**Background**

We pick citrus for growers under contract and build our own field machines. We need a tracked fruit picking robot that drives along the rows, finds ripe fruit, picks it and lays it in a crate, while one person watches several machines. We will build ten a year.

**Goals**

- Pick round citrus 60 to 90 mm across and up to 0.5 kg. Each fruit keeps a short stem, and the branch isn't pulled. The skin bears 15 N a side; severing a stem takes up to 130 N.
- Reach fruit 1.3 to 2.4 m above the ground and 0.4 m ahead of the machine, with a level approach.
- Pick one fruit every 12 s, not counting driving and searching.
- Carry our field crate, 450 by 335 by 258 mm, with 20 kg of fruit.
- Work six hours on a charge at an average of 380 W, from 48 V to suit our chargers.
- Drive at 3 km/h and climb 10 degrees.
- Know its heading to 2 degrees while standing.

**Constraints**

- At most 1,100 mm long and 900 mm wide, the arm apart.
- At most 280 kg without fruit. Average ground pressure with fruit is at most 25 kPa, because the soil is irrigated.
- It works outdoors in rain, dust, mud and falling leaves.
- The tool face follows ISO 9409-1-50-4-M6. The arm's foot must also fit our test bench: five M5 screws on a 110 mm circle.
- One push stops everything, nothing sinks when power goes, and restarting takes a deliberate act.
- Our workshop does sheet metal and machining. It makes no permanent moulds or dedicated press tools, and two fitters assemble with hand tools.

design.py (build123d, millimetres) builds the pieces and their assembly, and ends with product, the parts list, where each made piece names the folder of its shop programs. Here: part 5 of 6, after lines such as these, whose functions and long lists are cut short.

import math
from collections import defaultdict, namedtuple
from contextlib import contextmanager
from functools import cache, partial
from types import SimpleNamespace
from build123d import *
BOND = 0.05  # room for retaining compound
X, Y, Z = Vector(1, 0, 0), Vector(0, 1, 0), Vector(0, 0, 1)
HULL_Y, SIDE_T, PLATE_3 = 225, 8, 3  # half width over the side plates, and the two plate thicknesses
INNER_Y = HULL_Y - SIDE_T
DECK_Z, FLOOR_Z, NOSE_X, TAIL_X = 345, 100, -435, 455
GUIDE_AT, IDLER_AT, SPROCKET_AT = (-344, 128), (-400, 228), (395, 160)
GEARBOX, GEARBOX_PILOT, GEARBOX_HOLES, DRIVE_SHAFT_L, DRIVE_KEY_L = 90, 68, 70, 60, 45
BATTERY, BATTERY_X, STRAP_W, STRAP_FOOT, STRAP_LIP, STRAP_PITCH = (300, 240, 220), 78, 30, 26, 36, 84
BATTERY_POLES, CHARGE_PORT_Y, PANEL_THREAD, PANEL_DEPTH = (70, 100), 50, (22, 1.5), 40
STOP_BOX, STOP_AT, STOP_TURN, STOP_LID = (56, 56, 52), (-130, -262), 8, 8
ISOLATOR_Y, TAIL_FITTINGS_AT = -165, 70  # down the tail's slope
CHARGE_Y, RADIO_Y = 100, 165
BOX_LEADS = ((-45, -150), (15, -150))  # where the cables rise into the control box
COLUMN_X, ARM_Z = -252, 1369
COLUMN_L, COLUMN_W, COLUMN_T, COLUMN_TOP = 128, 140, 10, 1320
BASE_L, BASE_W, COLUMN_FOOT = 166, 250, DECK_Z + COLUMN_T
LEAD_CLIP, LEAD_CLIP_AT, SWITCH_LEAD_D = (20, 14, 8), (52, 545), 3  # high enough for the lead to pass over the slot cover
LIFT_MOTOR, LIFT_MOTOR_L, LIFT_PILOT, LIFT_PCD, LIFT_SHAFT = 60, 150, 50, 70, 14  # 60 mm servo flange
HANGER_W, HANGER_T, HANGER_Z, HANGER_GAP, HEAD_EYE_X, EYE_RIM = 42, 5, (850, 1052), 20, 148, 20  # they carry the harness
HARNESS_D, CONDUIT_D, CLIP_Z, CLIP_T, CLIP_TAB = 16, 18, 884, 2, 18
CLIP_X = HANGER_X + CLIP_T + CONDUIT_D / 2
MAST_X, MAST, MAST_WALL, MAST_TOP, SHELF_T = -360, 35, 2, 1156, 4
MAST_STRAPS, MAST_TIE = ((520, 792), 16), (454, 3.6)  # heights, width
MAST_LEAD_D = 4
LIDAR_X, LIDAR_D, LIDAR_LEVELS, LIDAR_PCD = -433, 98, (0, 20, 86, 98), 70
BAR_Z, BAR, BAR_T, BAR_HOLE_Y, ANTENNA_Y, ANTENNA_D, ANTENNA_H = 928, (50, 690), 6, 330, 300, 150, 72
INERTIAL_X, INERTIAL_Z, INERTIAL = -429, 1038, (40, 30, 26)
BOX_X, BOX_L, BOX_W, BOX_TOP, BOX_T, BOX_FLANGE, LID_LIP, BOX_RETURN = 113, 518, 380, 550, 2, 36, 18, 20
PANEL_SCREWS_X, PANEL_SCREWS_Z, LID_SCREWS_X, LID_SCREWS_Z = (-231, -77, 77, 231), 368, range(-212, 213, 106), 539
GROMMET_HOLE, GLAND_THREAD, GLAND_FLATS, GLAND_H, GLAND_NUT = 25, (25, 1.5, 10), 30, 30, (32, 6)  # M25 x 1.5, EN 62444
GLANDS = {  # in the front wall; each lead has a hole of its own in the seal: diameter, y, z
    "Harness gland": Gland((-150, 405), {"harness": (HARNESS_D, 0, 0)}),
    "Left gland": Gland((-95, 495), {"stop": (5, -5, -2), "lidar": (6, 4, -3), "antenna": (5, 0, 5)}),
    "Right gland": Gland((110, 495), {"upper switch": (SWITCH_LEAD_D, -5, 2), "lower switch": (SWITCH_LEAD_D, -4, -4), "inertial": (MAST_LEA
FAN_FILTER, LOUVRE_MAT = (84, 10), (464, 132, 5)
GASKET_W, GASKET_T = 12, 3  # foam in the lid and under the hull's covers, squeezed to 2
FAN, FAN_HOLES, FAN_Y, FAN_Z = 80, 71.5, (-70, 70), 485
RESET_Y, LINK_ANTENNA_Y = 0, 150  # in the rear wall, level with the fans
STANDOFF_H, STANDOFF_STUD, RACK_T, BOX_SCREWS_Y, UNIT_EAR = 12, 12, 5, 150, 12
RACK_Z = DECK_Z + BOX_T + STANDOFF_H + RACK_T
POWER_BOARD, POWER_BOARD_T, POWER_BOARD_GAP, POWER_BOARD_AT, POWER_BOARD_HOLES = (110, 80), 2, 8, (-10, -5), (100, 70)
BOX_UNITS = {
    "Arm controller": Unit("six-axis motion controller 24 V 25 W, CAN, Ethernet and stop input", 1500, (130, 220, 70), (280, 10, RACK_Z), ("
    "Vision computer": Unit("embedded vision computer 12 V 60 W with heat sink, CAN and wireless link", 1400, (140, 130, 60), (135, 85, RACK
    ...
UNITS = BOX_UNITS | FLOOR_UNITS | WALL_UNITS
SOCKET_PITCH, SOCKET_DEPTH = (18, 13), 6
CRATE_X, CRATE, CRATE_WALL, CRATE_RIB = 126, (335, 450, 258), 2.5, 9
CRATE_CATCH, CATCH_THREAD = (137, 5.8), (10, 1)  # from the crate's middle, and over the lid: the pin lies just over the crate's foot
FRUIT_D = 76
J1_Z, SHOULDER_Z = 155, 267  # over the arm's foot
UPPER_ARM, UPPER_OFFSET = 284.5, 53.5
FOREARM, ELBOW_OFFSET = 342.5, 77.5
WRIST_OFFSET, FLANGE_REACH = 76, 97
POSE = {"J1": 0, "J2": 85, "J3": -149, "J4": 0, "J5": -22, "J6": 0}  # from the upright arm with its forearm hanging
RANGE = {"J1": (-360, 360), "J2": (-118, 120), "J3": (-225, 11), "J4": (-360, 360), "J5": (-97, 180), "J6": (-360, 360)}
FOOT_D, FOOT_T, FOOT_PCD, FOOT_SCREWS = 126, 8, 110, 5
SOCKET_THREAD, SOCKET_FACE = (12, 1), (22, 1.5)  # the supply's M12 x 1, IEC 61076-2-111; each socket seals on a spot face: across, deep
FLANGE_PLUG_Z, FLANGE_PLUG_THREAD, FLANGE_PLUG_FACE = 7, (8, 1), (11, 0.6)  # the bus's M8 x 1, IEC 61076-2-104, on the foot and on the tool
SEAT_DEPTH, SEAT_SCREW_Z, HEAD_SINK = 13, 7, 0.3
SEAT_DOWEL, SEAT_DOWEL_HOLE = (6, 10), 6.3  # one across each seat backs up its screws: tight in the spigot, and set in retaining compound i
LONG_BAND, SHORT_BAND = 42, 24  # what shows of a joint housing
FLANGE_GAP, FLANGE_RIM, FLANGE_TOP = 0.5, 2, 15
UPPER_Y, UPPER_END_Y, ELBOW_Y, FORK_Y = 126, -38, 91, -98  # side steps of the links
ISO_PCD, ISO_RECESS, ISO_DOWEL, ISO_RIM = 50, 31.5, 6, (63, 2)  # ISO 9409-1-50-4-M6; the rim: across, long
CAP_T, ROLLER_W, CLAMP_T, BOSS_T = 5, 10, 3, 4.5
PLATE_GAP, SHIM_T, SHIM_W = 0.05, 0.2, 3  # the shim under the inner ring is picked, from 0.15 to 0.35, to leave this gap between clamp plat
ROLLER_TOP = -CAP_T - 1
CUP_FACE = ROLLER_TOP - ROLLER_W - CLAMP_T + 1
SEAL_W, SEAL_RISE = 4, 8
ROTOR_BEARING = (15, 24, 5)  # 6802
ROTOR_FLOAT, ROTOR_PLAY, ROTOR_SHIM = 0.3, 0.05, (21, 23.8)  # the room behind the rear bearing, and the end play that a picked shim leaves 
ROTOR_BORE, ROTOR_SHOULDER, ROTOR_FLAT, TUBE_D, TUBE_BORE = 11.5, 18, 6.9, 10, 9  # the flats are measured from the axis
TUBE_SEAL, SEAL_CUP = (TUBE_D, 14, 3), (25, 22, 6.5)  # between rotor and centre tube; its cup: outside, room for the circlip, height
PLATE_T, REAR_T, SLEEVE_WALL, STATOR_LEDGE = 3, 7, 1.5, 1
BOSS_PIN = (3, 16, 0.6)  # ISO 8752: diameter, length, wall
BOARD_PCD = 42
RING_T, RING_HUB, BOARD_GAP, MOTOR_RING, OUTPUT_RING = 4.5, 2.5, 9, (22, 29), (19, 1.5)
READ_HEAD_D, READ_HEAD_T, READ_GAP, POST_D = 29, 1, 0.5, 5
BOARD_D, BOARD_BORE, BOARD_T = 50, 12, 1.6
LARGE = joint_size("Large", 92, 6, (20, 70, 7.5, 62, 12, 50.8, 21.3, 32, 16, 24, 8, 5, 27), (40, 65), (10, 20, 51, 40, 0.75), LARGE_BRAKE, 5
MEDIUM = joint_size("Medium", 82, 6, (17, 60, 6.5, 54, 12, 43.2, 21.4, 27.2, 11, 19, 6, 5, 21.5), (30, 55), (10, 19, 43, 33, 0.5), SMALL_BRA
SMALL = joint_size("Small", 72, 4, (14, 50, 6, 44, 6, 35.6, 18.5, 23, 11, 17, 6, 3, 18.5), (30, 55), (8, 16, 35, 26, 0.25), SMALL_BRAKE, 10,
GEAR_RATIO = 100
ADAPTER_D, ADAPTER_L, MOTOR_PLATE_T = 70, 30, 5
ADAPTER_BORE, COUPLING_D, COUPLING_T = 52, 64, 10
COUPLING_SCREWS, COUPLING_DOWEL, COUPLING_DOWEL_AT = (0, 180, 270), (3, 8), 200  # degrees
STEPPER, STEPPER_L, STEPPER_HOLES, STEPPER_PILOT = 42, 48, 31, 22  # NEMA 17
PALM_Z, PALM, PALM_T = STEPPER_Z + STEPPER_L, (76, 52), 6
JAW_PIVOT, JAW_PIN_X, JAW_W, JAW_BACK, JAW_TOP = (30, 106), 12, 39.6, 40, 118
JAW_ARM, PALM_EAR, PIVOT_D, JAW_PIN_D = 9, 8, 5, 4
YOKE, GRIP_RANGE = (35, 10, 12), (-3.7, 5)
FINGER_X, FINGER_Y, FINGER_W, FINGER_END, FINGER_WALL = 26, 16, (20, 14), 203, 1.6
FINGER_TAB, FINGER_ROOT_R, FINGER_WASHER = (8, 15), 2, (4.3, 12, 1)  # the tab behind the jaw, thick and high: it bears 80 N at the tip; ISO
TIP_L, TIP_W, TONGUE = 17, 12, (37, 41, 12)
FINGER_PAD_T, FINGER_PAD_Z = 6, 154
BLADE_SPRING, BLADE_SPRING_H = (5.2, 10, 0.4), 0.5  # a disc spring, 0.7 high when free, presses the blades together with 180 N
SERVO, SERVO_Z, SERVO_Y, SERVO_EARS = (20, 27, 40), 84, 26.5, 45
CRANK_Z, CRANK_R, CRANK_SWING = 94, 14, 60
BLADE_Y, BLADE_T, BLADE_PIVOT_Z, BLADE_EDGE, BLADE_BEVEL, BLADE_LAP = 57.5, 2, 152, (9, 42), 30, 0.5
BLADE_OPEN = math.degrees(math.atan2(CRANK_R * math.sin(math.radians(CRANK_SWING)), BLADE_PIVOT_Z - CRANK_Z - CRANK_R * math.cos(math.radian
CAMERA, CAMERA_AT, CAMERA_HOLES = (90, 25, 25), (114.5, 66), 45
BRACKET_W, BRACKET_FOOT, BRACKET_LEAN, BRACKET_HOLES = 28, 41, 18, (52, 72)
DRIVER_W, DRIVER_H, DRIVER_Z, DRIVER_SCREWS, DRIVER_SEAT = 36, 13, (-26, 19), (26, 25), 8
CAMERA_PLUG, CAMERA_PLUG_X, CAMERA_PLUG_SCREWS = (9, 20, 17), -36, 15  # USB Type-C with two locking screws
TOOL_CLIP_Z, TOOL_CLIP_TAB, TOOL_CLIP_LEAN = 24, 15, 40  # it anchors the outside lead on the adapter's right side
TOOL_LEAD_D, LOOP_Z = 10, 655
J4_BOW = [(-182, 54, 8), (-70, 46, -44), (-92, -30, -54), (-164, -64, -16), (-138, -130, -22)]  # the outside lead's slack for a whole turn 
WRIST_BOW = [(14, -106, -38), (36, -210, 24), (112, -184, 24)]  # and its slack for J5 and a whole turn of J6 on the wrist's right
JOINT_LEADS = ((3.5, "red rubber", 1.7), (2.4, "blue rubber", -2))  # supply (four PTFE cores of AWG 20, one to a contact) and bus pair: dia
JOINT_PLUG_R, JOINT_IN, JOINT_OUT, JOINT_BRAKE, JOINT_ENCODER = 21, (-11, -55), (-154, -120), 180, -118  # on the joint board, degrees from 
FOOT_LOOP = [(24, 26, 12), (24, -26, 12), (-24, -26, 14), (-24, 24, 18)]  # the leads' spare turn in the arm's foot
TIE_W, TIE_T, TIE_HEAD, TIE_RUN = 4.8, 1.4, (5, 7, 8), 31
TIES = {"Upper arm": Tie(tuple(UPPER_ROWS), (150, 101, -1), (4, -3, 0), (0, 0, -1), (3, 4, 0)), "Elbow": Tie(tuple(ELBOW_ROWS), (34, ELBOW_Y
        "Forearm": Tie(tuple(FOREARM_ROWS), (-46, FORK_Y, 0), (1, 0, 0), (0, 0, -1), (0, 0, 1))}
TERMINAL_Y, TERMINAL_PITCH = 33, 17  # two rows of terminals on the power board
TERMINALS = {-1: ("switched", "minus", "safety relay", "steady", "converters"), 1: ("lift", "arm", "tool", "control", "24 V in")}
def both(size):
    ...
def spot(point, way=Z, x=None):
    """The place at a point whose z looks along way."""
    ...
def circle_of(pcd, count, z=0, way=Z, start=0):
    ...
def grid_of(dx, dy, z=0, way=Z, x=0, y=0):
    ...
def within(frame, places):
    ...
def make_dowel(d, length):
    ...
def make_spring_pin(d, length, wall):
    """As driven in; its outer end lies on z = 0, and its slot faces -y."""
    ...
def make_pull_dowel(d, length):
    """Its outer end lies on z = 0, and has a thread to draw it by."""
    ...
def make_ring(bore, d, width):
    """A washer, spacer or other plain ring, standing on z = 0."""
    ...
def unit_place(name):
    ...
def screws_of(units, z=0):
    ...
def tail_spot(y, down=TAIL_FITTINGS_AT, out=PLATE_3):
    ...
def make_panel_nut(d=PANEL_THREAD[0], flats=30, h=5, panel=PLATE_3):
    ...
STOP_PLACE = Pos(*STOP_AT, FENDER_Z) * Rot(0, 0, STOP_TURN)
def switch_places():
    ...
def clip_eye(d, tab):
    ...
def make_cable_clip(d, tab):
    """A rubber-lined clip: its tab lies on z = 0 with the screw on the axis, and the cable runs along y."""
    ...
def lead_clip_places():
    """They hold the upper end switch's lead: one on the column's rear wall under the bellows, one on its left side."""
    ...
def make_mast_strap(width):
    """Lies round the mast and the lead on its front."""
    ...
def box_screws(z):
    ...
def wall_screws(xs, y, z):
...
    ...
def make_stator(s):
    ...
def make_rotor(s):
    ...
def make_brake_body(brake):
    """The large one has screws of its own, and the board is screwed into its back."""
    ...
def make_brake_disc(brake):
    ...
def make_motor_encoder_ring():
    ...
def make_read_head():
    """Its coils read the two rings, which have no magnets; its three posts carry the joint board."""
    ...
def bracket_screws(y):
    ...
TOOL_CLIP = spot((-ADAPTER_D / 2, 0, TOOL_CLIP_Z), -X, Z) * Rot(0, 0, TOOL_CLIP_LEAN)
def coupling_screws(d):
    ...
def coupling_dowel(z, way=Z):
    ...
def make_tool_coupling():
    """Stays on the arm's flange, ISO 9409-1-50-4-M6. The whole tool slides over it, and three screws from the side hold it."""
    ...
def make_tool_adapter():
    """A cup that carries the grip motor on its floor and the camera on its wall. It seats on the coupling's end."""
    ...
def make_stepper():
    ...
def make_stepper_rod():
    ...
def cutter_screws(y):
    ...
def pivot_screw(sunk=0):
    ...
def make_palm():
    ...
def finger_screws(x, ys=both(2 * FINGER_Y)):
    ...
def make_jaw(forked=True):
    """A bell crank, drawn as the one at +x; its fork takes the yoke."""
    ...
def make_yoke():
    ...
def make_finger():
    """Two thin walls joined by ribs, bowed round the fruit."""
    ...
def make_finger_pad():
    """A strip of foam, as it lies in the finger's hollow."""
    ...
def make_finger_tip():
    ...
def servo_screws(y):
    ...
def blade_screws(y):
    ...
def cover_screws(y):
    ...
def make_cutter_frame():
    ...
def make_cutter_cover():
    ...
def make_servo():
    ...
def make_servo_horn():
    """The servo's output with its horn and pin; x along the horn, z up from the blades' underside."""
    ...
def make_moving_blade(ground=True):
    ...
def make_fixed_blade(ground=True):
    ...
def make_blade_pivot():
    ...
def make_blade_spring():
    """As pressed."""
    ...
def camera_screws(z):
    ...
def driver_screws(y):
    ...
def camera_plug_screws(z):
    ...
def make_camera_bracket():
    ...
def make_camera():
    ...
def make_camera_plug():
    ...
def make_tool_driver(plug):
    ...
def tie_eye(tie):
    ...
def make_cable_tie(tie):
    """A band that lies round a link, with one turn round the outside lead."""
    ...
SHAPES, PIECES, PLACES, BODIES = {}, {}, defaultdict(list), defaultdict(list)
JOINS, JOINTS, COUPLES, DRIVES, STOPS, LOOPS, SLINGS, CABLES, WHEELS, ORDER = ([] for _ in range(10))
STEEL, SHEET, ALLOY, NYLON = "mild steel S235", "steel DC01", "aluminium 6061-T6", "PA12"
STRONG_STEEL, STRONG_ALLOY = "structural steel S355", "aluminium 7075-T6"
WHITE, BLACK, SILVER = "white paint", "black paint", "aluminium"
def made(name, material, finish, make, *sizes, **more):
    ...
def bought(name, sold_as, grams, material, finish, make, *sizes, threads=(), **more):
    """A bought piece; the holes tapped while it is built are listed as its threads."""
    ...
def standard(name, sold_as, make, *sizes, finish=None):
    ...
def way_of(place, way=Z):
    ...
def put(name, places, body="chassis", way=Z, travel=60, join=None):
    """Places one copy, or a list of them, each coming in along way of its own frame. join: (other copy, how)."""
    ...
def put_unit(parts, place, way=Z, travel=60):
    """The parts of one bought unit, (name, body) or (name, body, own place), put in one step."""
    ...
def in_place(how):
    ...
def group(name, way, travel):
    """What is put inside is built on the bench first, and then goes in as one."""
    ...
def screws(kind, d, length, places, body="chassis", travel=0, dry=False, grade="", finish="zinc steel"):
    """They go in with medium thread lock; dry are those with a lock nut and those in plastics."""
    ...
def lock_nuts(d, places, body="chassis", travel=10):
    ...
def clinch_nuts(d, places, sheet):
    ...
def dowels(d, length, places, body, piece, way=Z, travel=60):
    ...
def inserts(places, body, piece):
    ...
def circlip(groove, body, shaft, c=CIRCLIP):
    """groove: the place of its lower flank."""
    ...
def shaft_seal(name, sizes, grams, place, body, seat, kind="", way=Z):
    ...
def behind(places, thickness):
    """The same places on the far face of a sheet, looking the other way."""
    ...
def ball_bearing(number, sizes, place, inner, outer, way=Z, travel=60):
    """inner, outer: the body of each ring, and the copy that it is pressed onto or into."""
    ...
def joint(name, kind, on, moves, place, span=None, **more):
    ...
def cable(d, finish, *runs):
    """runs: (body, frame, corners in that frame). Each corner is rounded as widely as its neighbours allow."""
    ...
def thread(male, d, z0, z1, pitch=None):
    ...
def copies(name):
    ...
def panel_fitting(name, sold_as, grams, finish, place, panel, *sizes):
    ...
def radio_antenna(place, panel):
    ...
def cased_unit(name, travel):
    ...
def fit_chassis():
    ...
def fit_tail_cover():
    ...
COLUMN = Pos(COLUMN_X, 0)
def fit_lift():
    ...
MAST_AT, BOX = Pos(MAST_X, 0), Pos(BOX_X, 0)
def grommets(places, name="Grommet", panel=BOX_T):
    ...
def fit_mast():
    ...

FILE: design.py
def fit_box():
    wall = BOX_L / 2 - BOX_T
    with group("box tray", Z, 220):
        tray = put(made("Box tray", SHEET, WHITE, make_box_tray), BOX)
        clinch_nuts(4, within(BOX, behind(wall_screws(PANEL_SCREWS_X, BOX_W / 2 - BOX_T, PANEL_SCREWS_Z), BOX_T)), tray)
        grommets(within(BOX, grommet_places()))
        for name, side in (("left", -1), ("right", 1)):
            with group(f"{name} box side", Y * side, 30):
                place = BOX * spot((0, side * BOX_W / 2, 0), Y * side, X * -side)
                panel = put(made("Box side", SHEET, WHITE, make_box_side), place)
                clinch_nuts(4, within(place, behind(lid_nuts(), BOX_T)), panel)
                mat = bought("Louvre mat", "open-cell filter mat G3, {} x {} x {}, with a self-adhesive rim".format(*LOUVRE_MAT), 10, "foam", "light grey fabric", make_louvre_mat)
                put(mat, place, way=-Z, travel=30, join=(panel, "glue"))
        screws("Button", 4, 8, within(BOX, wall_screws(PANEL_SCREWS_X, BOX_W / 2, PANEL_SCREWS_Z)))  # the laps and the open corners are bedded in seam sealant
    put(bought("Box standoff, thread lock", f"hexagon standoff M6 x {STANDOFF_H}, male and female", 12, "steel", "zinc steel", make_standoff, threads=thread(True, 6, 0, -STANDOFF_STUD)), box_screws(DECK_Z + BOX_T), travel=15)
    put(made("Electronics plate", "aluminium 5052-H32", SILVER, make_electronics_plate), Location(), travel=200)
    screws("Button", 6, 12, box_screws(RACK_Z))
    grommets([spot((*at, RACK_Z - RACK_T), -Z) for at in BOX_LEADS], "Plate grommet", RACK_T)
    for name in BOX_UNITS:
        cased_unit(name, 200)
    screws("Button", 4, 8, screws_of(BOX_UNITS, PLATE_3))
    put(bought("Board spacer", f"spacer sleeve 3.2 x 5 x {POWER_BOARD_GAP}", 1, "brass", "nickel", make_ring, 3.2, 5, POWER_BOARD_GAP), power_board_screws(RACK_Z))
    put(made("Power board", "FR4", "green", make_power_board), Pos(*POWER_BOARD_AT, RACK_Z + POWER_BOARD_GAP))
    screws("Cap", 3, 16, power_board_screws(RACK_Z + POWER_BOARD_GAP + POWER_BOARD_T))
    put(bought("Fan", "fan 80 x 25, 24 V 2 W", 80, "PBT", "black plastic", make_fan), within(BOX, fan_places(wall - BOX_T)), way=Y, travel=110)
    put(bought("Fan filter", f"louvred fan filter {FAN} with G3 mat, IP54", 30, "ABS", "light grey plastic", make_fan_filter), within(BOX, fan_places(wall)))
    screws("Button", 4, 20, [p for fan in within(BOX, fan_places(wall)) for p in within(fan, grid_of(FAN_HOLES, FAN_HOLES, FAN_FILTER[1]))], dry=True)
    d, pitch, length = GLAND_THREAD
    for name, gland in GLANDS.items():
        sold = f"split cable gland M{d} x {pitch}, IP66, seal bored " + ", ".join(str(size) for size, *_ in gland.leads.values())
        put(bought(name, sold, 22, "PA6", "black plastic", make_gland, gland.leads, threads=thread(True, d, 0, -length, pitch)), BOX * gland_place(name), travel=length + 2)
        nut = bought("Gland nut", f"split lock nut M{d} x {pitch}", 4, "PA6", "black plastic", make_panel_nut, d, *GLAND_NUT, BOX_T, threads=thread(False, d, -BOX_T, -BOX_T - GLAND_NUT[1], pitch))
        put(nut, BOX * gland_place(name), way=-Z, travel=length)
    panel_fitting("Reset button", "push button 22 mm, 24 V, one make contact", 30, "blue plastic", BOX * rear_wall_spot(RESET_Y), BOX_T, 30, (22, 11))
    radio_antenna(BOX * rear_wall_spot(LINK_ANTENNA_Y), BOX_T)
    with group("box lid", Z, 30):
        lid = put(made("Box lid", SHEET, WHITE, make_box_lid), BOX)
        ends = [Pos(CRATE_X, 0, BOX_TOP) * Rot(0, 0, angle) for angle in (0, 180)]
        put(made("Crate stop", STEEL, WHITE, make_crate_stop), ends, join=(lid, "weld"))  # short TIG fillets, before the lid is painted
        put(bought("Lid gasket", f"self-adhesive closed-cell EPDM foam strip {GASKET_W} x {GASKET_T}, cut to length", 9, "foam", "black rubber", make_lid_gasket), BOX, way=-Z, travel=30, join=(lid, "glue"))
    screws("Button", 4, 8, within(BOX, wall_screws(LID_SCREWS_X, BOX_W / 2 + BOX_T, LID_SCREWS_Z)))
    crate = put(bought("Crate", f"slotted fruit crate {CRATE[1]} x {CRATE[0]} x {CRATE[2]}", 1250, "HDPE", "white plastic", make_crate), Pos(CRATE_X, 0, BOX_TOP), join=(lid, "rests"))
    catch = bought("Crate catch", "index plunger M{} x {}, 5 mm pin, 8 mm travel, with rest position and lock nut".format(*CATCH_THREAD), 50, "steel", "zinc steel", make_crate_catch, threads=thread(True, CATCH_THREAD[0], 0, -PLATE_3, CATCH_THREAD[1]))
    put(catch, [end * crate_catch() for end in ends])  # their pins are drawn back whenever the crate is set down or lifted off
    fruit, high = bought("Orange", "orange", 200, "fruit", "#f06a14 plastic", make_fruit, prop=True), FRUIT_D - 6
    below = put(fruit, [Pos(CRATE_X + x * (FRUIT_D + 1), y * (FRUIT_D + 10), BOX_TOP + 3 + high / 2) for x in (-1.5, -0.5, 0.5, 1.5) for y in (-2, -1, 0)], travel=260, join=(crate, "rests"))
    above = put(fruit, [Pos(0, 0, high) * PLACES[fruit][k] for k in range(0, len(below), 3)], travel=200)
    JOINS.extend([top, low, "rests"] for top, low in zip(above, below[::3]))


CARTRIDGES = {}


def fasten_seat(place, s, body, spigot, left_out=0):
    """The screws go in first, with the link on its shoulder."""
    screws("Link", 4, 10, seat_screws(place, s, left_out), body)
    dowel = bought("Seat dowel", "dowel pin {} m6 x {} with M3 pulling thread".format(*SEAT_DOWEL), 1.9, "stainless steel", "stainless steel", make_pull_dowel, *SEAT_DOWEL)
    JOINS.append([put(dowel, place * dowel_spot(s.d - 2 * HEAD_SINK, -SEAT_SCREW_Z), body, travel=12, join=(spigot, "press")), "Arm foot-1" if body == "carriage" else f"{body.capitalize()} link-1", "glue"])


def fit_cartridge(name, s, band, fixed, turning, still, output, flip=False, left_out=0):
    """One joint. fixed, turning: the cartridge's frame on the housing's link and on the output's; still, output: their bodies."""
    rotor, size, g = f"{name} rotor", s.name, s.grams
    gear = f"strain wave reducer, high-torque cup set {s.gear}, {GEAR_RATIO} to 1, {s.rated} N m, bore 15 with flat"
    roller = f"crossed roller bearing {s.roller_bore} x {s.roller_d} x {ROLLER_W}, split outer ring"
    motor = f"frameless torque motor {s.od} x {s.stack}, bore {s.rotor_bore}, {s.torque} N m, 48 V"
    brake = f"spring-applied brake {s.brake.torque} N m, 24 V, bore 15 with flat"
    encoder = "dual inductive absolute encoder, bores 15 and 10, 17 bit, 3.3 V, with a turn count that outlasts the supply"
    with group(f"{name} cartridge", way_of(fixed), 120):
        housing = put(made(f"{size} {'long' if band == LONG_BAND else 'short'} joint housing", ALLOY, SILVER, make_joint_housing, s, band), fixed, still)
        put_unit([(bought(f"{size} crossed roller outer ring", roller, g[3], "bearing steel", "ground steel", make_roller_ring, s, False), still),
                  (bought(f"{size} crossed roller inner ring", roller, g[4], "bearing steel", "ground steel", make_roller_ring, s, True), output)], fixed)
        cap = put(made(f"{size} bearing cap", ALLOY, SILVER, make_bearing_cap, s), fixed, still)
        screws("Sunk", 3, 10, within(fixed, cap_holes(s, 0)), still)
        shaft_seal(f"{size} lip seal", (s.neck_d, s.neck_d + SEAL_RISE, SEAL_W), 4, fixed, still, cap)
        flange = put(made("Tool flange", ALLOY, SILVER, make_tool_flange) if name == "J6" else made(f"{size} output flange", ALLOY, SILVER, make_output_flange, s), turning, output)
        shim = (s.roller_bore, s.roller_bore + 2 * SHIM_W, SHIM_T)
        put(bought(f"Bearing shim {s.roller_bore}", "steel shim ring {} x {} x {}, from a set in steps of 0.025".format(*shim), {30: 0.5, 40: 0.6}[s.roller_bore], "steel", "bright steel", make_ring, *shim), turning * Pos(0, 0, ROLLER_TOP - ROLLER_W - SHIM_T), output, -Z, 100)
        put(made(f"{size} clamp plate", STRONG_ALLOY, SILVER, make_clamp_plate, s), turning, output, -Z, 100)
        cup = put(bought(f"{size} flexspline", gear, g[1], "alloy steel", "bright steel", make_flexspline, s), turning, output, -Z, 100)
        pin = bought("Spring pin", "slotted spring pin ISO 8752 {} x {}, heavy duty, 6.32 kN".format(*BOSS_PIN), 0.53, "spring steel", "blackened steel", make_spring_pin, *BOSS_PIN, flexible=True)
        put(pin, within(turning, boss_pins(s, CUP_FACE - BOSS_T + 0.3)), output, travel=100, join=(flange, "press"))  # 0.4 larger when free, they give where the drilled holes miss each other
        screws("Cap", s.boss_m, 16, within(turning, boss_holes(s, CUP_FACE - BOSS_T)), output)
        put(bought(f"{size} circular spline", gear, g[0], "cast iron", "grey steel", make_circular_spline, s), fixed, still, -Z, 100)
        with group(f"{name} rotor set", way_of(fixed, -Z), 100):
            shaft = put(made(f"{size} rotor shaft", "steel C45", "blackened steel", make_rotor_shaft, s), fixed, rotor)
            magnets = put(bought(f"{size} rotor", motor, g[6], "steel ring with neodymium magnets", "nickel", make_rotor, s), fixed, rotor, -Z, join=(shaft, "glue"))
            ball_bearing(6802, ROTOR_BEARING, fixed * Pos(0, 0, s.rear_z - ROTOR_BEARING[2]), (rotor, shaft), (still, None), -Z)
            front = ball_bearing(6802, ROTOR_BEARING, fixed * Pos(0, 0, s.plate_z - 2.5 - ROTOR_BEARING[2]), (rotor, shaft), (still, None))
            put(made(f"{size} front plate", ALLOY, SILVER, make_front_plate, s), fixed, still, join=(front[1], "press"))
            wave = put(bought(f"{size} wave generator", gear, g[2], "bearing steel", "bright steel", make_wave_generator, s), fixed, rotor)  # a transition fit on the flat, between the bearing and the circlip
            circlip(fixed * Pos(0, 0, s.spline_z) * Rot(0, 0, 90), rotor, shaft)
            holder = put(made("Seal cup", ALLOY, SILVER, make_seal_cup), fixed * Pos(0, 0, s.spline_z), rotor, join=(shaft, "glue"))  # low-strength compound, which also fills the flat and seals the rim
            shaft_seal("Tube seal", TUBE_SEAL, 0.5, fixed * spot((0, 0, s.spline_z + SEAL_CUP[2] - TUBE_SEAL[2]), -Z), rotor, holder, " without spring", -Z)
        screws("Cap", 3, 16, within(fixed, spline_holes(s, s.plate_z - PLATE_T)), still)
        with group(f"{name} stator set", way_of(fixed, -Z), 100):
            sleeve = put(made(f"{size} motor housing", ALLOY, SILVER, make_motor_housing, s), fixed, still)
            shim = (*ROTOR_SHIM, ROTOR_FLOAT - ROTOR_PLAY)
            put(bought("Rotor shim", "steel shim ring {} x {} x {:g}, from a set in steps of 0.025".format(*shim), 0.2, "steel", "bright steel", make_ring, *shim), fixed * Pos(0, 0, s.rear_z - ROTOR_BEARING[2] - ROTOR_FLOAT), still)
            stator = put(bought(f"{size} stator", motor, g[5], "laminated silicon steel and copper", "copper", make_stator, s), fixed, still, join=(sleeve, "glue"))
        screws("Sunk", 3, 8, within(fixed, rear_screws(s)), still)
        put_unit([(bought(f"{s.brake.name} body", brake, s.brake.grams[0], "steel", "black steel", make_brake_body, s.brake), still),
                  (bought(f"{s.brake.name} disc", brake, s.brake.grams[1], "steel", "grey steel", make_brake_disc, s.brake), rotor)], fixed * Pos(0, 0, s.brake_z), -Z)
        shared = s.brake.pcd == BOARD_PCD
        if not shared:
            screws("Cap", 3, 20, within(fixed, brake_holes(s.brake, s.ring_z)), still)
        tube = put(made(f"{size} centre tube", "stainless steel 304", "stainless steel", make_centre_tube, s), turning, output, Z, 130, (flange, "glue"))
        # The two rings carry no load: they sit on low-strength compound, and draw off cold.
        put(bought("Motor encoder ring", encoder, 6, "aluminium", "black aluminium", make_motor_encoder_ring), fixed * Pos(0, 0, s.ring_z), rotor, -Z, join=(shaft, "glue"))
        put(bought("Output encoder ring", encoder, 1, "aluminium", "black aluminium", make_ring, TUBE_D + BOND, *OUTPUT_RING), turning * Pos(0, 0, s.ring_z - RING_T), output, -Z, join=(tube, "glue"))
        put(bought("Encoder read head", encoder, 7, "FR4 and brass", "green", make_read_head), fixed * Pos(0, 0, s.ring_z), still, -Z)
        put(made("Joint board", "FR4", "green", make_joint_board), fixed * spot((0, 0, s.board_z), -Z, X), still)
        screws("Cap", 3, 25 if shared else 16, within(fixed, board_holes(s.board_z - BOARD_T)), still)
    fasten_seat(fixed * Pos(0, 0, -band), s, still, housing, left_out)
    low, high = (v - POSE[name] for v in RANGE[name])
    CARTRIDGES[name] = SimpleNamespace(size=s, fixed=fixed, turning=turning, still=still, output=output, flange=flange)
    joint(name, "hinge", *((output, still) if flip else (still, output)), fixed * Rot(180 * flip, 0, 0), (low, high))
    joint(rotor, "hinge", still, rotor, fixed)
    COUPLES.append({"follows": rotor, "drive": name, "ratio": -GEAR_RATIO, "between": [wave, cup], "unit": True})
    DRIVES.append({"joint": name, "by": [stator, magnets], "rated": s.rated, "peak": s.peak, "speed": 180, "brake": True})


ARM = Pos(COLUMN_X, 0, ARM_Z) * Rot(0, 0, 180)
SHOULDER = ARM * Pos(0, 0, SHOULDER_Z) * Rot(0, 0, POSE["J1"])
UPPER = SHOULDER * Rot(0, POSE["J2"] - 90, 0)
ELBOW = UPPER * Pos(UPPER_ARM, 0, -UPPER_OFFSET) * Rot(0, POSE["J3"] + 180, 0)
FORE = ELBOW * Pos(FOREARM, 0, ELBOW_OFFSET) * Rot(POSE["J4"], 0, 0)
WRIST = FORE * Rot(0, POSE["J5"], 0)
TOOL = WRIST * Pos(FLANGE_REACH, 0, WRIST_OFFSET) * Rot(POSE["J6"], 0, 0)

def fit_arm():
    def housed(frame, end, band):
        return frame * end[0] * Pos(0, 0, band)

    def flanged(frame, end):
        return frame * end[0] * Rot(180, 0, 0) * Pos(0, 0, -FLANGE_RIM)

    def link(name, make, frame, end, on):
        put(made(name, "aluminium A356", WHITE, make), frame, CARTRIDGES[on].output, -way_of(end[0]), 40)
        fasten_seat(frame * end[0], end[1], CARTRIDGES[on].output, CARTRIDGES[on].flange)

    put(made("Arm foot", ALLOY, WHITE, make_arm_foot), ARM, "carriage")
    screws("Cap", 5, 16, within(ARM, circle_of(FOOT_PCD, FOOT_SCREWS, FOOT_T)), "carriage")
    d, pitch = SOCKET_THREAD
    put(bought("Arm plug", f"circular power connector M{d} x {pitch}, T-coded, 63 V 12 A, sealed socket with plug", 45, "brass", "nickel", make_arm_plug, threads=thread(True, d, 0, -7, pitch)), ARM * SUPPLY_SOCKET, "carriage")
    d, pitch = FLANGE_PLUG_THREAD
    bus_plug = bought("Flange plug", f"circular connector M{d} x {pitch}, sealed socket with plug", 12, "brass", "nickel", make_flange_plug, threads=thread(True, d, 0, -6, pitch))
    put(bus_plug, ARM * BUS_SOCKET, "carriage")
    fit_cartridge("J1", LARGE, LONG_BAND, housed(ARM, FOOT_MOUTH, LONG_BAND), flanged(SHOULDER, SHOULDER_MOUTHS[0]), "carriage", "shoulder")
    link("Shoulder link", make_shoulder_link, SHOULDER, SHOULDER_MOUTHS[0], "J1")
    fit_cartridge("J2", LARGE, SHORT_BAND, housed(SHOULDER, SHOULDER_MOUTHS[1], SHORT_BAND), flanged(UPPER, UPPER_MOUTHS[0]), "shoulder", "upper arm")
    link("Upper arm link", make_upper_arm_link, UPPER, UPPER_MOUTHS[0], "J2")
    fit_cartridge("J3", MEDIUM, SHORT_BAND, housed(UPPER, UPPER_MOUTHS[1], SHORT_BAND), flanged(ELBOW, ELBOW_MOUTHS[0]), "upper arm", "elbow", left_out=1)
    link("Elbow link", make_elbow_link, ELBOW, ELBOW_MOUTHS[0], "J3")
    fit_cartridge("J4", MEDIUM, LONG_BAND, housed(ELBOW, ELBOW_MOUTHS[1], LONG_BAND), flanged(FORE, FOREARM_MOUTHS[0]), "elbow", "forearm")
    link("Forearm link", make_forearm_link, FORE, FOREARM_MOUTHS[0], "J4")
    with group("wrist", way_of(FORE, Y), 60):
        put(made("Wrist link", "aluminium A356", WHITE, make_wrist_link), WRIST, "wrist")
        fit_cartridge("J5", SMALL, SHORT_BAND, housed(WRIST, WRIST_MOUTHS[0], SHORT_BAND), flanged(FORE, FOREARM_MOUTHS[1]), "wrist", "forearm", flip=True)
        fit_cartridge("J6", SMALL, LONG_BAND, housed(WRIST, WRIST_MOUTHS[1], LONG_BAND), TOOL * spot((-FLANGE_TOP, 0, 0), X, Z), "wrist", "hand")
    fasten_seat(FORE * FOREARM_MOUTHS[1][0], SMALL, "forearm", CARTRIDGES["J5"].flange)
    with group("wrist cap", way_of(WRIST, Y), 30):  # once the forearm's leads are plugged to the J5 board
        cap = put(made("Wrist cap", NYLON, "white plastic", make_wrist_cap), WRIST * WRIST_CAP_PLACE, "wrist")
        inserts(within(WRIST * WRIST_CAP_PLACE, wrist_cap_screws(WRIST_SKIRT_D)), "wrist", cap)
    screws("Link", 3, 8, within(WRIST * WRIST_CAP_PLACE, wrist_cap_screws(SMALL.d - HEAD_SINK)), "wrist")
    put(bus_plug, CARTRIDGES["J6"].turning * flange_socket(FLANGE_PLUG_FACE[1]), "hand")


HAND = TOOL * spot((0, 0, 0), X, Y)


def fit_tool():
    put(standard("Dowel 6x12", "ISO2338 6x12", make_dowel, 6, 12), HAND * Pos(0, ISO_PCD / 2, -7.5), "hand", join=("Tool flange-1", "press"))  # m6 in H7 is a light drive fit, and the coupling shuts it in
    put(made("Tool coupling", ALLOY, SILVER, make_tool_coupling), HAND, "hand")
    dowels(*COUPLING_DOWEL, HAND * coupling_dowel(COUPLING_T - COUPLING_DOWEL[1] / 2), "hand", "Tool coupling-1")
    screws("Cap", 6, 12, within(HAND, circle_of(ISO_PCD, 4, COUPLING_T - 6.2, start=45)), "hand", 20)
    with group("tool", way_of(HAND), 40):
        build_tool()
    screws("Sunk", 4, 10, within(HAND, coupling_screws(ADAPTER_D)), "hand")


def build_tool():
    """Gripper, cutter and camera are built and set up on the bench."""
    hand, sides, (x, z) = "hand", [HAND, HAND * Rot(0, 0, 180)], JAW_PIVOT
    put(made("Tool adapter", ALLOY, SILVER, make_tool_adapter), HAND, hand)
    sold = "linear stepper actuator NEMA 17 with encoder, 24 V, lead screw 2 mm, 200 N"
    stepper = put_unit([(bought("Grip motor", sold, 360, "steel and aluminium", "black paint", make_stepper), hand), (bought("Grip motor rod", sold, 30, "stainless steel", "stainless steel", make_stepper_rod), "yoke")], HAND)
    screws("Sunk", 3, 10, within(HAND, grid_of(STEPPER_HOLES, STEPPER_HOLES, ADAPTER_L, -Z)), hand)
    put(made("Palm", ALLOY, SILVER, make_palm), HAND, hand)
    screws("Cap", 3, 10, within(HAND, grid_of(STEPPER_HOLES, STEPPER_HOLES, PALM_Z + PALM_T)), hand)
    with group("jaws", way_of(HAND), 40):
        yoke = put(made("Yoke", "brass C360", "brass", make_yoke), HAND, "yoke")
        for k, side in enumerate(sides, 1):
            jaw = put(made("Jaw", ALLOY, SILVER, make_jaw), side, f"jaw {k}", X)
            put(standard("Dowel 4x36", "ISO2338 4x36", make_dowel, JAW_PIN_D, 36), side * spot((JAW_PIN_X, -18, z), Y), f"jaw {k}", join=(jaw, "press"))
    screws("Cap", 4, 20, HAND * Pos(0, 0, z + YOKE[2] / 2), "yoke")
    joint("grip", "slide", hand, "yoke", HAND * Pos(0, 0, z), GRIP_RANGE)
    for k, side in enumerate(sides, 1):
        body, pin = f"jaw {k}", side * spot((JAW_PIN_X, 0, z), Y)
        put(standard("Dowel 5x50", "ISO2338 5x50", make_dowel, PIVOT_D, 50), side * spot((x, -25, z), Y), hand)
        screws("Set", 3, 5, side * pivot_screw(PALM[0] / 2 - x - PIVOT_D / 2 - 5), hand)
        for y in both(2 * FINGER_Y):
            finger = put(made("Finger", NYLON, "#3fc0c4 plastic", make_finger), side * Pos(0, y), body)
            put(made("Finger tip", "rubber NR", "#b81c38 rubber", make_finger_tip), side * Pos(0, y), body, travel=20, join=(finger, "glue"))
            pad = bought("Finger pad", f"self-adhesive silicone foam strip {TIP_W} x {FINGER_PAD_T}, food grade, cut to length", 1, "foam", "black rubber", make_finger_pad)
            put(pad, side * Pos(0, y), body, -X, 15, (finger, "glue"))
        put(bought("Large washer M4", "large washer ISO 7093 M4", 0.8, "steel", "zinc steel", make_ring, *FINGER_WASHER), within(side, finger_screws(JAW_BACK + FINGER_TAB[0])), body, travel=10)
        screws("Button", 4, 16, within(side, finger_screws(JAW_BACK + FINGER_TAB[0] + FINGER_WASHER[2])), body)
        joint(body, "hinge", hand, body, side * spot((x, 0, z), Y))
        LOOPS.append({"between": ["yoke", body], "type": "slot", "at": list(pin.position), "axis": list(way_of(pin)), "along": list(way_of(side, X))})
    DRIVES.append({"joint": "grip", "by": stepper, "rated": 200, "peak": 250, "speed": 18})
    STOPS.extend([{"joint": "grip", "at": GRIP_RANGE[0], "between": [yoke, stepper[0]]}, {"joint": "grip", "at": GRIP_RANGE[1], "between": stepper[::-1]}])

    pivot, crank = HAND * spot((0, BLADE_Y, BLADE_PIVOT_Z), Y, Z), HAND * spot((0, BLADE_Y, CRANK_Z), Y, Z) * Rot(0, 0, -CRANK_SWING)
    blade, sold = pivot * Pos(0, 0, BLADE_T) * Rot(0, 0, BLADE_OPEN), "low-profile servo 12 V, 2 N m, metal gears, potentiometer, with horn"
    with group("cutter", way_of(HAND, Y), 40):
        frame = put(made("Cutter frame", NYLON, "black plastic", make_cutter_frame), HAND, hand)
        inserts(within(HAND, servo_screws(SERVO_EARS) + cover_screws(SERVO_EARS)), hand, frame)
        servo = put_unit([(bought("Cutter servo", sold, 52, "aluminium", "black paint", make_servo), hand), (bought("Cutter servo horn", sold, 6, "steel", "bright steel", make_servo_horn), "crank", crank)], HAND, Y)
        screws("Button", 3, 10, within(HAND, servo_screws(SERVO_EARS + 2.5)), hand)
        put(made("Fixed blade", "stainless steel 420", "stainless steel", make_fixed_blade), pivot, hand)
        screws("Sunk", 3, 14, within(HAND, behind(blade_screws(BLADE_Y), BLADE_T)), hand, dry=True)
        lock_nuts(3, within(HAND, blade_screws(BLADE_Y - 6)), hand)
        put(made("Moving blade", "stainless steel 420", "stainless steel", make_moving_blade), blade, "blade")
        spring = bought("Blade spring", "disc spring DIN 2093 B, 10 x 5.2 x 0.4, 0.7 free, stainless", 0.18, "stainless spring steel 301", "stainless steel", make_blade_spring, flexible=True)
        put(spring, pivot * Pos(0, 0, 2 * BLADE_T), hand)
        put(bought("Blade pivot", f"shoulder screw 5 x {BLADE_T + BLADE_SPRING_H}, M4", 3, "stainless steel", "stainless steel", make_blade_pivot, threads=thread(True, 4, 0, -8)), pivot * Pos(0, 0, BLADE_T), hand)
        lock_nuts(4, pivot * Rot(180, 0, 0), hand)
    screws("Cap", 3, 25, within(HAND, cutter_screws(SERVO_EARS)), hand)
    put(made("Cutter cover", NYLON, "black plastic", make_cutter_cover), HAND, hand, Y)
    screws("Cap", 3, 16, within(HAND, cover_screws(SERVO_EARS + 8)), hand)
    joint("cut", "hinge", hand, "crank", crank, (0, 2 * CRANK_SWING))
    joint("blade", "hinge", hand, "blade", blade)
    LOOPS.append({"between": ["blade", "crank"], "type": "slot", "at": list((crank * Pos(CRANK_R, 0, 3)).position), "axis": list(way_of(blade)), "along": list(way_of(blade, X))})
    DRIVES.append({"joint": "cut", "by": servo, "rated": 1.2, "peak": 2, "speed": 300})

    with group("camera", way_of(HAND, Y), 60):
        bracket = put(made("Camera bracket", NYLON, "white plastic", make_camera_bracket), HAND, hand)
        put(bought("Depth camera", "stereo depth camera 90 x 25 x 25, USB 3, 5 V 3.5 W", 72, "aluminium", SILVER, make_camera), HAND, hand)
        screws("Cap", 3, 12, within(HAND, camera_screws(CAMERA_AT[1] - 9)), hand)
        inserts(within(HAND, driver_screws(BRACKET_FOOT)), hand, bracket)
    screws("Sunk", 4, 12, within(HAND, bracket_screws(BRACKET_FOOT)), hand)
    sold = "stepper and servo driver 24 V 2 A with CAN, 12 V output and latching plug"
    put_unit([(bought("Tool driver", sold, 35, "ABS", "white plastic", make_tool_driver, False), hand), (bought("Tool driver plug", sold, 10, "PA6", "black plastic", make_tool_driver, True), hand)], HAND, Y, 20)
    screws("Cap", 3, 12, within(HAND, driver_screws(BRACKET_FOOT + DRIVER_SEAT)), hand, dry=True)
    sold = "active USB 3 cable 6 m for robots, with a redriver in its screw-locked plug and 20 AWG supply cores"
    put(bought("Camera cable plug", sold, 10, "TPU", "black plastic", make_camera_plug), HAND, hand, -Z, 20)
    screws("Cap", 2, 20, within(HAND, camera_plug_screws(CAMERA_AT[1] - CAMERA_PLUG[2])), hand, dry=True)
    put(bought("Tool lead clip", f"rubber-lined steel clip for {TOOL_LEAD_D} mm cable, one M5 screw", 6, "steel", "black rubber", make_cable_clip, TOOL_LEAD_D, TOOL_CLIP_TAB), HAND * TOOL_CLIP, hand)
    screws("Button", 5, 10, HAND * TOOL_CLIP * Pos(0, 0, CLIP_T), hand)


def lead(d, finish, *points, body="chassis", frame=Location()):
    cable(d, finish, (body, frame, points))


def over(point, z):
    return Vector(Vector(point).X, Vector(point).Y, z)


def drop(top, point):
    """Comes down on a point from the height top."""
    return over(point, top), point


def arch(a, b, top):
    return a, over(a, top), *drop(top, b)


def socket(name, label, aside=0, out=0):
    """The floor of a cased unit's socket, or a point out before it."""
    unit = UNITS[name]
    return (unit_place(name) * Pos(unit_sockets(unit.size, len(unit.sockets))[unit.sockets.index(label)] + Vector(aside, 0, out - SOCKET_DEPTH))).position


def under(place, aside=0):
    """Up to the back of a panel fitting."""
    return [(place * Pos(0, aside, -PANEL_DEPTH - z)).position for z in (35, 0)]


def terminal(label, aside=0):
    row, k = next((row, labels.index(label)) for row, labels in TERMINALS.items() if label in labels)
    return Vector(POWER_BOARD_AT[0] + (k - 2) * TERMINAL_PITCH + aside, POWER_BOARD_AT[1] + row * TERMINAL_Y, RACK_Z + POWER_BOARD_GAP + POWER_BOARD_T + 9)


def wire_hull():
    """The battery's leads end in its plug, which is drawn through the tail before the tray is let down."""
    top = FLOOR_Z + BATTERY[2] + 6
    plus, minus = (BATTERY_X + pole for pole in BATTERY_POLES)
    isolator, (heavy, light), tracks = tail_spot(ISOLATOR_Y), BOX_LEADS, partial(socket, "Track drive")

    def riser(hole_at, dx, dy, low, high):
        """Up through the deck and a grommet of the box."""
        return [Vector(hole_at[0] + dx, hole_at[1] + dy, z) for z in (low, DECK_Z, RACK_Z + 3, high)]

    def wall(name, label, out=30, aside=0):
        """Into a socket of a unit on the rear wall."""
        return socket(name, label, aside, out), socket(name, label, aside)

    for x, y, z, pole, finish in ((plus, -160, 270, "plus in", "red rubber"), (minus, -148, 250, "minus in", "black rubber")):
        lead(8, finish, (x, -8, top), (x, -BATTERY[1] / 2, top), (x, y, top), (250, y, z), (290, 15, z - 5), *wall("Battery plug", pole, 70))
    lead(8, "red rubber", *wall("Battery plug", "plus out")[::-1], (395, 20, 250), (395, -60, 250), *wall("Main fuse", "in"))
    lead(8, "red rubber", *wall("Main fuse", "out")[::-1], (385, -140, 218), *under(isolator, 5))
    lead(8, "red rubber", *under(isolator, -5)[::-1], (200, -180, 268), *riser(heavy, -4.5, 0, 268, 470), *drop(470, socket("Line contactor", "in")))
    lead(8, "red rubber", *drop(455, socket("Drive contactor", "out"))[::-1], *riser(heavy, 4.5, 0, 250, 455)[::-1], (260, -140, 230), *drop(215, tracks("plus")))
    lead(8, "black rubber", *wall("Battery plug", "minus out", 45)[::-1], (370, -20, 215), *drop(215, tracks("minus")))
    lead(6, "black rubber", *wall("Battery plug", "minus out", 90, 3)[::-1], (250, -135, 235), *riser(light, 5, 2, 250, 430), *drop(430, terminal("minus")))
    lead(7, "black rubber", *under(tail_spot(CHARGE_Y))[::-1], (230, 160, 262), (plus, 160, top), (plus, BATTERY[1] / 2, top), (plus, CHARGE_PORT_Y + 8, top))  # two cores, plugged at the socket
    for hand, label in ((-1, "left motor"), (1, "right motor")):
        lead(9, "orange rubber", *arch(tracks(label), Vector(SPROCKET_AT[0] - 130, hand * (INNER_Y - GEARBOX / 2), SPROCKET_AT[1] + 40), 240))
    lead(7, "black rubber", *arch(tracks("chopper"), socket("Brake chopper", "rail"), 190))
    lead(3, "black rubber", *under(tail_spot(RADIO_Y))[::-1], *drop(225, tracks("antenna")))
    for start, high, way, label in ((socket("Safety relay", "stop drives", -4), 500, (1, -5), "stop"), (socket("Vision computer", "tracks"), 515, (0, 7), "bus")):
        lead(3, "grey rubber", *drop(high, start)[::-1], *riser(light, *way, 235, high)[::-1], (260, -128, 212), *drop(200, tracks(label)))
    motor = Vector(COLUMN_X + LIFT_MOTOR / 2, 0, COLUMN_FOOT - LIFT_MOTOR_L + 30)
    lead(6, "orange rubber", motor, motor + X * 60, (-110, -150, 250), *riser(light, -4, 1, 270, 510), *drop(510, socket("Lift drive", "motor")))


def wire_box():
    line, drive, fuses, charge, relay = (partial(socket, name) for name in ("Line contactor", "Drive contactor", "Branch fuses", "Pre-charge unit", "Safety relay"))
    arm, lift, computer, network, receiver = (partial(socket, name) for name in ("Arm controller", "Lift drive", "Vision computer", "Network switch", "Satellite receiver"))
    high, low = (partial(socket, f"Converter {volts} V") for volts in (24, 12))
    for d, a, b, top in ((8, line("in tap"), fuses("from isolator"), 480), (5, fuses("steady 15 A"), terminal("steady"), 425),  # live as soon as the isolator is on
                         (8, line("out"), drive("in"), 452), (8, drive("in tap"), fuses("from line"), 448), (3, fuses("line 5 A"), charge("in"), 415),
                         (8, drive("out tap"), fuses("from drives"), 448), (3, charge("out"), fuses("drives 5 A"), 415), (5, fuses("drives 25 A"), terminal("switched"), 420)):
        lead(d, "red rubber", *arch(a, b, top))
    for a, b, top in ((terminal("safety relay"), relay("supply"), 492), (relay("line coil"), line("coil"), 505), (relay("drive coil"), charge("enable"), 488), (charge("coil"), drive("coil"), 462),
                      (relay("mirrors", -3), drive("mirror"), 498), (relay("mirrors", 3), line("mirror"), 512), (relay("stop drives", 4), arm("stop"), 495), (relay("stop drives"), lift("stop"), 522)):
        lead(3, "yellow rubber", *arch(a, b, top))
    lead(3, "yellow rubber", *under(BOX * rear_wall_spot(RESET_Y))[::-1], *drop(500, relay("reset")))
    lead(3, "black rubber", *under(BOX * rear_wall_spot(LINK_ANTENNA_Y))[::-1], *drop(FAN_Z, computer("antenna")))
    for d, a, b, top in ((5, terminal("converters"), high("in"), 520), (5, terminal("converters", 4), low("in"), 510), (4, high("out"), terminal("24 V in"), 440),
                         (5, terminal("lift"), lift("supply"), 490), (4, terminal("control"), arm("supply"), 460), (4, low("computer"), computer("supply"), 450),
                         (3, low("switch"), network("supply"), 430), (3, low("receiver"), receiver("supply"), 525), (3, network("receiver"), receiver("network"), 410),
                         (4, network("computer"), computer("network"), 445), (4, computer("arm"), arm("computer"), 455), (3, arm("lift"), lift("bus"), 505)):
        lead(d, "grey rubber", *arch(a, b, top))
    for aside, y in zip(both(7), FAN_Y):
        fan = Vector(BOX_X + BOX_L / 2 - 2 * BOX_T - 25, y + FAN / 2 - 12, FAN_Z + FAN / 2 - 4)
        lead(3, "black rubber", *drop(fan.Z, terminal("control", aside))[::-1], fan - X * 50, fan)


def wire_column():
    wall, back = BOX_X - BOX_L / 2 + BOX_T, COLUMN_X + COLUMN_L / 2

    def gland(name, label):
        """Straight in through a gland in the box's front."""
        (y, z), (_, dy, dz) = GLANDS[name].at, GLANDS[name].leads[label]
        return [Vector(wall + x, y + dy, z + dz) for x in (-GLAND_H - 22, -GLAND_H, GLAND_THREAD[2], GLAND_THREAD[2] + 20)]

    clip, head = Vector(COLUMN_X + CLIP_X + 0.1, 0, CLIP_Z), Vector(COLUMN_X + HEAD_EYE_X, 0, ARM_Z)
    _, mouth, split, _ = gland("Harness gland", "harness")
    for end, top in ((terminal("arm"), 480), (terminal("tool"), 495), (socket("Arm controller", "arm"), 500), (socket("Vision computer", "camera"), 505)):
        lead(4, "grey rubber", split, split + X * 24, over(split + X * 24, top), *drop(top, end))
    lead(HARNESS_D, "light grey plastic", split, mouth, mouth - X * 54, (-214, -336, 380), (-95, -340, 376), (-14, -318, 380), (-40, -238, 432), (-124, -212, 540),
         (-140, -160, 630), (-108, -100, 790), (-110, -98, CLIP_Z), clip - Y * 32, clip - Y * 10)
    cable(CONDUIT_D, "black plastic", ("chassis", Location(), [clip - Y * 10, clip + Y * 7, clip + Y * 64, (-156, 64, LOOP_Z), (-48, 30, LOOP_Z)]), ("carriage", Location(), [head - Z * 80, head - Z * 28, head + Z * 10]))
    top = head + Vector(2, 0, 62)
    lead(HARNESS_D, "white plastic", head + Z * 10, top, body="carriage")
    for (d, finish, aside), plug, angle, (jacket, tail) in zip(JOINT_LEADS, within(ARM, (SUPPLY_SOCKET, BUS_SOCKET)), JOINT_IN, ((7, 30), (5, 26))):
        lead(jacket, "white plastic", top, top + Vector(-14, plug.position.Y, 14), *((plug * Pos(0, 0, z)).position for z in (78, 44, tail)), body="carriage")
        cable(d, finish, ("carriage", plug, [(0, 0, tail), (0, 0, -6), (0, 0, -18)]), ("carriage", ARM, [(x, y, z + aside) for x, y, z in FOOT_LOOP]), ("carriage", CARTRIDGES["J1"].fixed, [board_plug(LARGE, angle, 18), board_plug(LARGE, angle)]))
    wire_tool(head - Z * 56)
    stop = [(STOP_PLACE * Pos(-STOP_BOX[0] / 2 - out, 0, STOP_BOX[2] / 2)).position for out in (14, 32)]
    lead(5, "black rubber", *stop, (-192, -215, 425), *gland("Left gland", "stop"), (-70, -100, 493), *drop(505, socket("Safety relay", "button", -3)))
    lead(5, "black rubber", *(Vector(p.X, -p.Y, p.Z) for p in stop), (-192, 215, 425), *gland("Right gland", "stop"), (-90, 130, 537), *drop(537, socket("Safety relay", "button", 3)))
    lower, upper = ((place * Pos(0, 0, 18)).position for place in within(COLUMN, switch_places()))
    rear, left = ([(place * Pos(x, 0, LEAD_CLIP[2] / 2)).position for x in (30, 11, -14, -32)] for place in within(COLUMN, lead_clip_places()))
    for label, way in (("lower switch", [lower, lower + X * 12, (back + 30, 80, lower.Z), (back - 12, 82, lower.Z - 20)]),
                       ("upper switch", [upper, upper + X * 12, over(upper + X * 12, rear[0].Z), *rear, (COLUMN_X + 30, -COLUMN_W / 2 - 6, rear[0].Z), *left, (back + 18, 82, left[0].Z), (back - 20, 84, left[0].Z - 15)])):
        lead(SWITCH_LEAD_D, "black rubber", *way, *gland("Right gland", label), *drop(495, socket("Lift drive", label)))
    fork, front = Vector(-90, -91, 492), MAST_X - (MAST + MAST_LEAD_D) / 2 - 0.2
    lead(6, "black rubber", (LIDAR_X + 30, 0, MAST_TOP + SHELF_T), (LIDAR_X + 30, 0, MAST_TOP - 2), (LIDAR_X + 30, 0, MAST_TOP - 30), (-372, -44, 1050), (-326, -34, 960), (-326, -50, 771), (-322, -84, 620), (-262, -112, 480),
         *gland("Left gland", "lidar"), fork)
    for end, top in ((socket("Network switch", "lidar"), 490), (socket("Converter 12 V", "lidar"), 530)):
        lead(4, "black rubber", fork, fork + X * 30, over(end, top), *drop(top - 40, end))
    lead(MAST_LEAD_D, "black rubber", (INERTIAL_X - INERTIAL[0] / 2, 0, INERTIAL_Z + 16), (INERTIAL_X - 36, 0, INERTIAL_Z + 16), (INERTIAL_X - 36, 0, INERTIAL_Z - 20), (INERTIAL_X - 6, 0, 945), (front, 0, 870), (front, 0, 810), (front, 0, 445), (front, 0, 410), (front, 70, 410), (-330, 100, 492),
         *gland("Right gland", "inertial"), (-20, 114, 491), *drop(485, socket("Vision computer", "inertial")))
    for name, side in (("left", -1), ("right", 1)):
        plug = Vector(MAST_X - 40, side * ANTENNA_Y, BAR_Z + BAR_T + 8)
        coil = [(-346, -110, 421), (-366, -190, 378), (-440, -190, 338), (-452, -130, 392), (-410, -52, 444)] if side < 0 else []
        lead(5, "black rubber", plug, plug - Z * 40, (-392, side * 242, 804), (-372, side * 150, 624), (-347, side * 74, 486), *coil, (-300, side * 100, 490),
             *gland(f"{name.title()} gland", "antenna"), *drop(500, socket("Satellite receiver", f"{name} antenna")))


def wire_tool(branch):
    """The outside lead, from where it leaves the conduit. Behind the clip on the tool its sleeve ends: the 24 V pair goes to the driver, and the USB cable on to the camera unbroken."""
    upper, elbow, forearm = ([(tie_eye(tie) * Pos(0, 0, z)).position for z in (-TIE_RUN, -TIE_W / 2, TIE_W / 2, TIE_RUN)] for tie in TIES.values())
    swing, clamped, fork, bend = ((TOOL_CLIP * Pos(clip_eye(TOOL_LEAD_D, TOOL_CLIP_TAB) + Y * y)).position for y in (-104, -8, 16, 44))
    cable(TOOL_LEAD_D, "black rubber", ("carriage", Location(), [branch, (-146, -25, 1285), (-140, -30, 1170), (-135, 5, 1120), (-146, 45, 1180), (-144, 66, 1352), (-196, 84, 1400), (-308, 66, 1408)]),
          ("upper arm", UPPER, [(70, 40, -150), (88, 130, -80), *upper]), ("elbow", ELBOW, [(-18, 104, -128), (44, 128, -114), (12, 140, -22), *elbow, (112, 138, 72)]),
          ("forearm", FORE, [*J4_BOW, *forearm, *WRIST_BOW]), ("hand", HAND, [(-85, -66, -30), (-44, -120, 60), swing, clamped, fork]))
    on_hand, plug_y, (camera_y, camera_z) = partial(lead, body="hand", frame=HAND), BRACKET_FOOT + DRIVER_H + 5, CAMERA_AT
    on_hand(4, "black rubber", fork, bend, (fork.X, plug_y, -12), (-8, plug_y, -12))
    on_hand(5, "black rubber", fork, bend, (CAMERA_PLUG_X, 90, -8), (CAMERA_PLUG_X, camera_y, 24), (CAMERA_PLUG_X, camera_y, camera_z - CAMERA_PLUG[2]))
    on_hand(3, "black rubber", (-DRIVER_W / 2, BRACKET_FOOT + 6, -4), (-30, BRACKET_FOOT + 6, -4), (-30, BRACKET_FOOT + 6, 50), (-32, 0, 66), (-STEPPER / 2, 0, 66))
    on_hand(2.5, "black rubber", (DRIVER_W / 2, BRACKET_FOOT + 6, 2), (30, BRACKET_FOOT + 6, 2), (30, 52, 52), (3, 52, 52), (3, 52, SERVO_Z - SERVO[2] / 2))


def board_plug(s, angle, above=0, out=0):
    """A point over a plug of a joint's board, in the cartridge's frame."""
    return Vector(JOINT_PLUG_R + out, 0, s.board_z - BOARD_T - above).rotate(Axis.Z, angle)

def wire_arm():
    """From each board through its joint and the next link to the next board. A supply lead starts with a four-way plug and ends in two two-way plugs, 8 x 2 at most,
    and is threaded with these ahead. Each lead has a spare turn in its link, so that it is plugged while the cartridge is still outside the mouth; J5 is plugged under the wrist cap."""
    links = {"J1": (SHOULDER, "J2", [(0, 0, -88), (26, 24, -84), (-26, 24, -80), (-26, -26, -76), (26, -26, -72), (24, 14, -66), (0, -27, -58)]),
             "J2": (UPPER, "J3", [(0, UPPER_Y, 0), (105, UPPER_Y + 5, -22), (105, UPPER_Y + 3, 22), (50, UPPER_Y, 22), (50, UPPER_Y - 5, -22), (135, UPPER_Y - 5, 0), (234, UPPER_END_Y - 14, 0)]),
             "J3": (ELBOW, "J4", [(0, ELBOW_Y + 5, 0), (50, ELBOW_Y + 5, 14), (50, ELBOW_Y + 3, 54), (8, ELBOW_Y, 50), (8, ELBOW_Y - 5, 6), (46, ELBOW_Y - 5, 12), (62, ELBOW_Y - 5, 64)]),
             "J4": (FORE, "J5", [(-126, 0, 0), (-126, -36, 0), (-68, FORK_Y, 0), (0, FORK_Y, 0)])}

    def tube(s, angle, aside, d):
        """From a plug, in a bow over the board, and straight out of the centre tube's far end."""
        rise = 3 * d + 0.5
        return [board_plug(s, angle), board_plug(s, angle, rise), *(Vector(aside, 0, z) for z in (s.board_z - BOARD_T - rise, s.board_z - BOARD_T - 1, 6, FLANGE_TOP))]

    for (d, finish, aside), inlet, outlet in zip(JOINT_LEADS, JOINT_IN, JOINT_OUT):
        def approach(s, out=16):
            return [board_plug(s, inlet, 2, out), board_plug(s, inlet, 2)]

        for name, (frame, after, way) in links.items():
            here, there = CARTRIDGES[name], CARTRIDGES[after]
            end = tube(there.size, inlet, aside, d)[::-1] if after == "J5" else approach(there.size)
            cable(d, finish, (here.still, here.fixed, tube(here.size, outlet, aside, d)), (here.output, frame, [Vector(p) + (Y if name in ("J2", "J3") else Z) * aside for p in way]), (there.still, there.fixed, end))
        cable(d, finish, ("wrist", CARTRIDGES["J5"].fixed, [board_plug(SMALL, outlet), board_plug(SMALL, outlet, 16), *(board_plug(SMALL, 7 * aside, z, 6.5) for z in (12, -6))]), ("wrist", WRIST, [(-14, 2 * aside, 40)]), ("wrist", CARTRIDGES["J6"].fixed, approach(SMALL, 8)))
    last, (d, finish, _) = CARTRIDGES["J6"], JOINT_LEADS[1]
    plug = last.turning * flange_socket(FLANGE_PLUG_FACE[1])
    cable(d, finish, ("wrist", last.fixed, tube(SMALL, JOINT_OUT[1], 2, d)[:-2]), ("hand", last.turning, [(2, 0, 0), (2, 0, FLANGE_PLUG_Z)]), ("hand", plug, [(0, 0, -6), (0, 0, 12)]))
    cable(d, "black rubber", ("hand", plug, [(0, 0, 12), (0, 0, 28), (0, 0, 48)]), ("hand", HAND, [(50, -70, 0), (50, BRACKET_FOOT + 6, -6), (18, BRACKET_FOOT + 6, -6)]))
    for cartridge in CARTRIDGES.values():
        s, at = cartridge.size, {"body": cartridge.still, "frame": cartridge.fixed}
        lead(4, "black rubber", (0, s.lead_r, s.rear_z + 1), (0, s.lead_r, s.brake_z), (0, s.lead_r, s.ring_z + 2), (0, BOARD_PCD / 2, s.board_z), **at)  # six cores of AWG 20, one to a contact
        lead(2, "black rubber", *[Vector(JOINT_PLUG_R, 0, z).rotate(Axis.Z, JOINT_BRAKE) for z in (s.ring_z, s.board_z)], **at)
        lead(1.5, "grey rubber", *[Vector(r, 0, s.board_z + z).rotate(Axis.Z, JOINT_ENCODER) for r, z in ((READ_HEAD_D / 2, 3), (JOINT_PLUG_R, 0.5))], **at)


def fit_wiring():
    for (name, tie), frame, body in zip(TIES.items(), (UPPER, ELBOW, FORE), ("upper arm", "elbow", "forearm")):
        put(bought(f"{name} cable tie", "cable tie 4.8 x 370, nylon, 220 N", 2, "PA6", "black plastic", make_cable_tie, tie, flexible=True), frame, body, join=(f"{name} link-1", "tie"))
        in_place("tied")
    heights, width = MAST_STRAPS
    put(bought("Mast strap", f"hook-and-loop cable strap {width} x 200", 2, "fabric", "black fabric", make_mast_strap, width, flexible=True), [MAST_AT * Pos(0, 0, z) for z in heights], join=("Mast tube-1", "tie"))
    in_place("tied")
    height, width = MAST_TIE
    put(bought("Mast cable tie", f"cable tie {width} x 200, nylon, 180 N", 1, "PA6", "black plastic", make_mast_strap, width, flexible=True), MAST_AT * Pos(0, 0, height), join=("Mast tube-1", "tie"))
    in_place("tied")
    wire_hull()
    wire_box()
    wire_column()
    wire_arm()


def posed(lift, *angles):
    return {"lift": lift, **dict(zip(POSE, angles))}


if __name__ == "__main__":
    fit_chassis()
    fit_lift()
    fit_mast()
    fit_box()
    fit_tail_cover()
    fit_arm()
    fit_tool()
    fit_wiring()
    assembly = Compound(children=[
        *copies("Hull belly"),  # Hull belly
        *copies("Clinch nut M6"),  # Clinch nut M6
        *copies("Hull side"),  # Hull side
        *copies("Column bearer"),  # Column bearer
        *copies("Rear bearer"),  # Rear bearer
        *copies("Nose ledge"),  # Nose ledge
        *copies("Tail ledge"),  # Tail ledge
        *copies("Bearing carrier"),  # Bearing carrier
        *copies("Bearing 6008 inner ring"),  # Bearing 6008 inner ring
        *copies("Bearing 6008 outer ring"),  # Bearing 6008 outer ring
        *copies("Hub seal"),  # Hub seal
        *copies("Sprocket hub"),  # Sprocket hub
        *copies("Hub circlip"),  # Hub circlip
        *copies("Dowel 6x16"),  # Dowel 6x16
        *copies("Track gearmotor"),  # Track gearmotor
        *copies("Track gearmotor shaft"),  # Track gearmotor shaft
        *copies("Cap screw M8x35, thread lock"),  # Cap screw M8x35, thread lock
        *copies("Sprocket core"),  # Sprocket core
        *copies("Sprocket rim"),  # Sprocket rim
        *copies("Button screw M6x20, thread lock"),  # Button screw M6x20, thread lock
        *copies("Core plug"),  # Core plug
        *copies("Button screw M5x25, thread lock"),  # Button screw M5x25, thread lock
        *copies("Wheel axle"),  # Wheel axle
        *copies("Thick washer M10"),  # Thick washer M10
        *copies("Hexagon screw M10x25, thread lock"),  # Hexagon screw M10x25, thread lock
        *copies("Road wheel"),  # Road wheel
        *copies("Bearing 6204 inner ring"),  # Bearing 6204 inner ring
        *copies("Bearing 6204 outer ring"),  # Bearing 6204 outer ring
        *copies("Wheel spacer"),  # Wheel spacer
        *copies("Large washer M10"),  # Large washer M10
        *copies("Guide wheel"),  # Guide wheel
        *copies("Idler axle"),  # Idler axle
        *copies("Idler nut"),  # Idler nut
        *copies("Idler"),  # Idler
        *copies("Bearing 6205 inner ring"),  # Bearing 6205 inner ring
        *copies("Bearing 6205 outer ring"),  # Bearing 6205 outer ring
        *copies("Idler spacer"),  # Idler spacer
